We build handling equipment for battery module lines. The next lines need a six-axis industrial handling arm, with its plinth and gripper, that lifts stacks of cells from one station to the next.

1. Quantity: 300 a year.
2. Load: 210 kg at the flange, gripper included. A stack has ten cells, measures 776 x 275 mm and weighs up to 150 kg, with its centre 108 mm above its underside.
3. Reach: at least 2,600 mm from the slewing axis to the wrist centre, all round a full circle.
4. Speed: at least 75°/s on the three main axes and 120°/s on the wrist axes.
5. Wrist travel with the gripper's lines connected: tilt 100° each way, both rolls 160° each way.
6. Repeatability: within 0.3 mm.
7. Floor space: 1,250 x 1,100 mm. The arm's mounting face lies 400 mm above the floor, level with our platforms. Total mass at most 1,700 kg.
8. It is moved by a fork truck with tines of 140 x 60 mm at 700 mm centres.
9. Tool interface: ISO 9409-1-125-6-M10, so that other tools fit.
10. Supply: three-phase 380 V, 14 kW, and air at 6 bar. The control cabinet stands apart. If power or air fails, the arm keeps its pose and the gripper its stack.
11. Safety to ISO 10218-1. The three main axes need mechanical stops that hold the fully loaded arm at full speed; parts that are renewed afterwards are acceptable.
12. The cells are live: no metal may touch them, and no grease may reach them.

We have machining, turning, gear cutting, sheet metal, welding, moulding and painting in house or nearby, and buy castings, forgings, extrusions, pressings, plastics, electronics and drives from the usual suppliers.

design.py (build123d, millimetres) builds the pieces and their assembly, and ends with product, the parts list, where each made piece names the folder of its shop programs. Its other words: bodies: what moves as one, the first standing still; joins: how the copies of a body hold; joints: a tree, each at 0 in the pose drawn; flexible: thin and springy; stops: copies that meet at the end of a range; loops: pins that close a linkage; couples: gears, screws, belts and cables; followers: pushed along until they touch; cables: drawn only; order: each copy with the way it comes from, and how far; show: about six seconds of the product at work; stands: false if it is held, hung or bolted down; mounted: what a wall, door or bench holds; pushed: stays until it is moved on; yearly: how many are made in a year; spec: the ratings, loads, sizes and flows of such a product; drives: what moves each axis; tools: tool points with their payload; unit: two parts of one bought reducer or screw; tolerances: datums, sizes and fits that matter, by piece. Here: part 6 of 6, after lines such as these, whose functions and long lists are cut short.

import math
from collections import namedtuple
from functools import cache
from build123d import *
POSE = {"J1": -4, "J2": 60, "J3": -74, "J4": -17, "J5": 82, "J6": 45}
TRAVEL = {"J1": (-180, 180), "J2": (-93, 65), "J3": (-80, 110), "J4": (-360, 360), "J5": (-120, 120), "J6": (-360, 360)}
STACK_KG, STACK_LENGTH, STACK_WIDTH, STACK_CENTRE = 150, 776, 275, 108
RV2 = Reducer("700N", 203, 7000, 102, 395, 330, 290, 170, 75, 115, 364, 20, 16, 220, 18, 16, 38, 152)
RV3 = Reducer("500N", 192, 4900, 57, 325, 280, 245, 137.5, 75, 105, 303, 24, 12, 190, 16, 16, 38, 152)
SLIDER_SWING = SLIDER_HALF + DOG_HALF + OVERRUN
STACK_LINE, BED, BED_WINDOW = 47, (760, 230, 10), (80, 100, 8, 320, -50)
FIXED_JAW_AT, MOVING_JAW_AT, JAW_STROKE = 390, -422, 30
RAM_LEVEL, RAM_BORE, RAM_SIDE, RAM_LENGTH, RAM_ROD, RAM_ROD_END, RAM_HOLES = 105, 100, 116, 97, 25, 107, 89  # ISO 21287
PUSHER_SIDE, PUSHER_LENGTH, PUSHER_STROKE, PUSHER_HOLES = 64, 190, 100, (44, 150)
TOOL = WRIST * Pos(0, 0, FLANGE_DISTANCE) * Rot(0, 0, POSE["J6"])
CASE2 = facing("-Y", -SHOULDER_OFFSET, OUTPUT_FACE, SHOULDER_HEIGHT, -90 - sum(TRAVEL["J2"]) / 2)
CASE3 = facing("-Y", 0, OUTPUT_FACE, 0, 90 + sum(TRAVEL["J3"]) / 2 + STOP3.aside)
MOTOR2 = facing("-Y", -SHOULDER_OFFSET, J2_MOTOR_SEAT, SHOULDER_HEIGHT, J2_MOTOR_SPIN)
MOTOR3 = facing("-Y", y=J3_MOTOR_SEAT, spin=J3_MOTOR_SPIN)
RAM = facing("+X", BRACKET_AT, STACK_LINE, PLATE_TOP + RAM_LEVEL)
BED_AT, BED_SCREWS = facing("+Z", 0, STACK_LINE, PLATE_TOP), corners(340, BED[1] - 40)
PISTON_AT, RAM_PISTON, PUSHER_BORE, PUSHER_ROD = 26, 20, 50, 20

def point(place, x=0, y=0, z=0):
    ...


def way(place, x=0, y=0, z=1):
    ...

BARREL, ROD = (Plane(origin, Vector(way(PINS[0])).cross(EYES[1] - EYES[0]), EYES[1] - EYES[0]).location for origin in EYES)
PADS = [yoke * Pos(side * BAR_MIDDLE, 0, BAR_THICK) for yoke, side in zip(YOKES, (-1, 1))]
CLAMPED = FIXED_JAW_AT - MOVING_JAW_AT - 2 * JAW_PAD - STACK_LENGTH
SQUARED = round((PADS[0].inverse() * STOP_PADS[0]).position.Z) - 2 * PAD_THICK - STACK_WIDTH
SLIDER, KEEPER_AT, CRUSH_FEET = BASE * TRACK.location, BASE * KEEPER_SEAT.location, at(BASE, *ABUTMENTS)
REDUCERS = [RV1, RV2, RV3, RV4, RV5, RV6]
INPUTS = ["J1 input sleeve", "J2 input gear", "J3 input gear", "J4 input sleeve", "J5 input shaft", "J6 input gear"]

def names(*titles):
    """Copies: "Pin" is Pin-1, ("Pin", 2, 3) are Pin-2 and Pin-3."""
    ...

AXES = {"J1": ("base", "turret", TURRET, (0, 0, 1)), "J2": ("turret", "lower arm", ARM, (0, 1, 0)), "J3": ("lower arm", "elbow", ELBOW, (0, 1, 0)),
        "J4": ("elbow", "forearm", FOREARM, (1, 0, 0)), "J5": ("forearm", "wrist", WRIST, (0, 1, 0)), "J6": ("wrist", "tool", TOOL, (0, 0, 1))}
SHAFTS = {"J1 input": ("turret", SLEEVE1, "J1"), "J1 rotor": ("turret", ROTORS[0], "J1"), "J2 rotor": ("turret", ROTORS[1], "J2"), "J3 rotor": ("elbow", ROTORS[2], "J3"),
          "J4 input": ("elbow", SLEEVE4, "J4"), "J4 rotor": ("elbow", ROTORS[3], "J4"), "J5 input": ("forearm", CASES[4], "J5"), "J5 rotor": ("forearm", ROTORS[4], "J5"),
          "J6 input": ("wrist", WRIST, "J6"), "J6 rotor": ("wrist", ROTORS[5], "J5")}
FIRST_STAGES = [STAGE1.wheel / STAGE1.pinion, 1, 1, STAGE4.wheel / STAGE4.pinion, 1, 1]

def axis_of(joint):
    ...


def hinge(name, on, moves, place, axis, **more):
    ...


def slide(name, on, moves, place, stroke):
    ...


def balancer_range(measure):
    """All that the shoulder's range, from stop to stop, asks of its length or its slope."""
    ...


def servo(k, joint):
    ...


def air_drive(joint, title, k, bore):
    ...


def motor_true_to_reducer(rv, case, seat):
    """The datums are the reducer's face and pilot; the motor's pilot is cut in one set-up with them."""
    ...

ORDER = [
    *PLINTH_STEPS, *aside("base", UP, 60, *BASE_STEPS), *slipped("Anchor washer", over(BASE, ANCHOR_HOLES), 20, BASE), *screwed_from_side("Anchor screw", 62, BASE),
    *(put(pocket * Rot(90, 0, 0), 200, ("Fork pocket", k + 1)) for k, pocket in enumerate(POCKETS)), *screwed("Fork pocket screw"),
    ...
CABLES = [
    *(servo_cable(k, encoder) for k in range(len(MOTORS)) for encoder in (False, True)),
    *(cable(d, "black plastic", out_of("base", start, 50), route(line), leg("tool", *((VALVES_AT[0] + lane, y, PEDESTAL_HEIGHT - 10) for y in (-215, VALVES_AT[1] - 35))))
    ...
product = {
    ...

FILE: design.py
    "joints": [
        # The ranges are the controller's; J1, J2 and J3 meet their stops 2 degrees beyond.
        # They hold for the bare arm: this gripper can reach the base and the links, which the cell's program avoids
        *(hinge(name, on, moves, place, axis_of(name), range=[end - POSE[name] for end in TRAVEL[name]]) for name, (on, moves, place, _) in AXES.items()),
        *(hinge(name, on, name, place, axis_of(like)) for name, (on, place, like) in SHAFTS.items()),
        hinge("J1 stop", "base", "J1 stop", SLIDER, way(SLIDER), range=[-SLIDER_SWING, SLIDER_SWING]),
        hinge("balancer swing", "turret", "balancer barrel", BARREL, axis_of("J2"), range=balancer_range(lambda span: span.get_angle(Vector(0, 0, -1)))),
        slide("balancer stroke", "balancer barrel", "balancer rod", ROD, balancer_range(abs)),
        slide("jaw", "tool", "jaw", TOOL * RAM.location, [0, JAW_STROKE]),
        *(slide(name, "tool", name, pad, [0, PUSHER_STROKE]) for name, pad in zip(("left pusher", "right pusher"), PADS)),
    ],
    "stops": [{"joint": "J1 stop", "at": side * SLIDER_SWING, "between": names("J1 stop", ("Crush tube", k))} for side, k in ((-1, 1), (1, 2))],
    "followers": [{"joint": "J1 stop", "between": names("J1 stop", "Turret"), "pushed": True}],
    "loops": [{"between": ["balancer rod", "lower arm"], "at": point(ROD), "axis": axis_of("J2")}],
    "couples": [
        # A reducer's planets, cranks, discs and bearings are not drawn, so its input, carrier and case stand clear of each other
        *({"follows": f"J{k + 1} {shaft}", "drive": f"J{k + 1}", "ratio": sense * REDUCERS[k].ratio, "between": names(INPUTS[k], f"J{k + 1} reducer carrier"), "unit": True}
          for k, (shaft, sense) in enumerate((("input", -1), ("rotor", 1), ("rotor", -1), ("input", -1), ("input", 1), ("input", 1)))),
        *({"follows": f"J{k + 1} rotor", "drive": f"J{k + 1} input", "ratio": -FIRST_STAGES[k], "between": names(f"J{k + 1} pinion", f"J{k + 1} centre gear")} for k in (0, 3)),
        {"follows": "J5 rotor", "drive": "J5 input", "between": names("Motor pulley", "Reducer pulley"), "belt": "Belt-1"},
        {"follows": "J6 rotor", "drive": "J6 input", "ratio": -1, "between": names(("Mitre gear", 2, 1))},
    ],
    # The controller sets its ramps by the load, so that the reducers stay under their peak torques and tilting moments.
    "drives": [*(servo(k, joint) for k, joint in enumerate(AXES)), air_drive("jaw", "Ram", 1, RAM_BORE),
               air_drive("left pusher", "Pusher", 1, PUSHER_BORE), air_drive("right pusher", "Pusher", 2, PUSHER_BORE)],
    # The stack is not drawn; its weight acts at its centre
    "tools": [{"on": "Insulating bed-1", "at": point(TOOL * BED_AT.location, z=BED[2] + STACK_CENTRE), "payload_kg": STACK_KG}],
    "cables": CABLES,
    "tolerances": {"Turret": motor_true_to_reducer(RV2, CASE2, MOTOR2), "Elbow housing": motor_true_to_reducer(RV3, CASE3, MOTOR3)},
    # Not among the steps: the harness goes in link by link, the balancer is charged once it is pinned, the gear rooms are filled with grease,
    # each axis is zeroed with a gauge in its two holes, and the plinth is shimmed level and anchored to the floor
    "order": ORDER,
    "show": [{"move": {"left pusher": SQUARED, "right pusher": SQUARED, "jaw": CLAMPED}, "seconds": 0.6},
             {"move": {"J1": 45, "J2": -50, "J3": 50, "J4": 17, "J5": -16, "J6": -45}, "seconds": 1.4},
             {"move": {"J1": 100, "J2": -100, "J3": 88, "J4": 17, "J5": 34, "J6": 45}, "seconds": 1.4},
             {"move": {"left pusher": 0, "right pusher": 0, "jaw": 0}, "seconds": 0.6},
             {"move": {joint: 0 for joint in AXES}, "seconds": 2}],
    "stands": False,
    "mounted": ["Plinth foot-1"],
    "spec": {"grams": 1460000, "volts": 380, "watts": 14000},
}
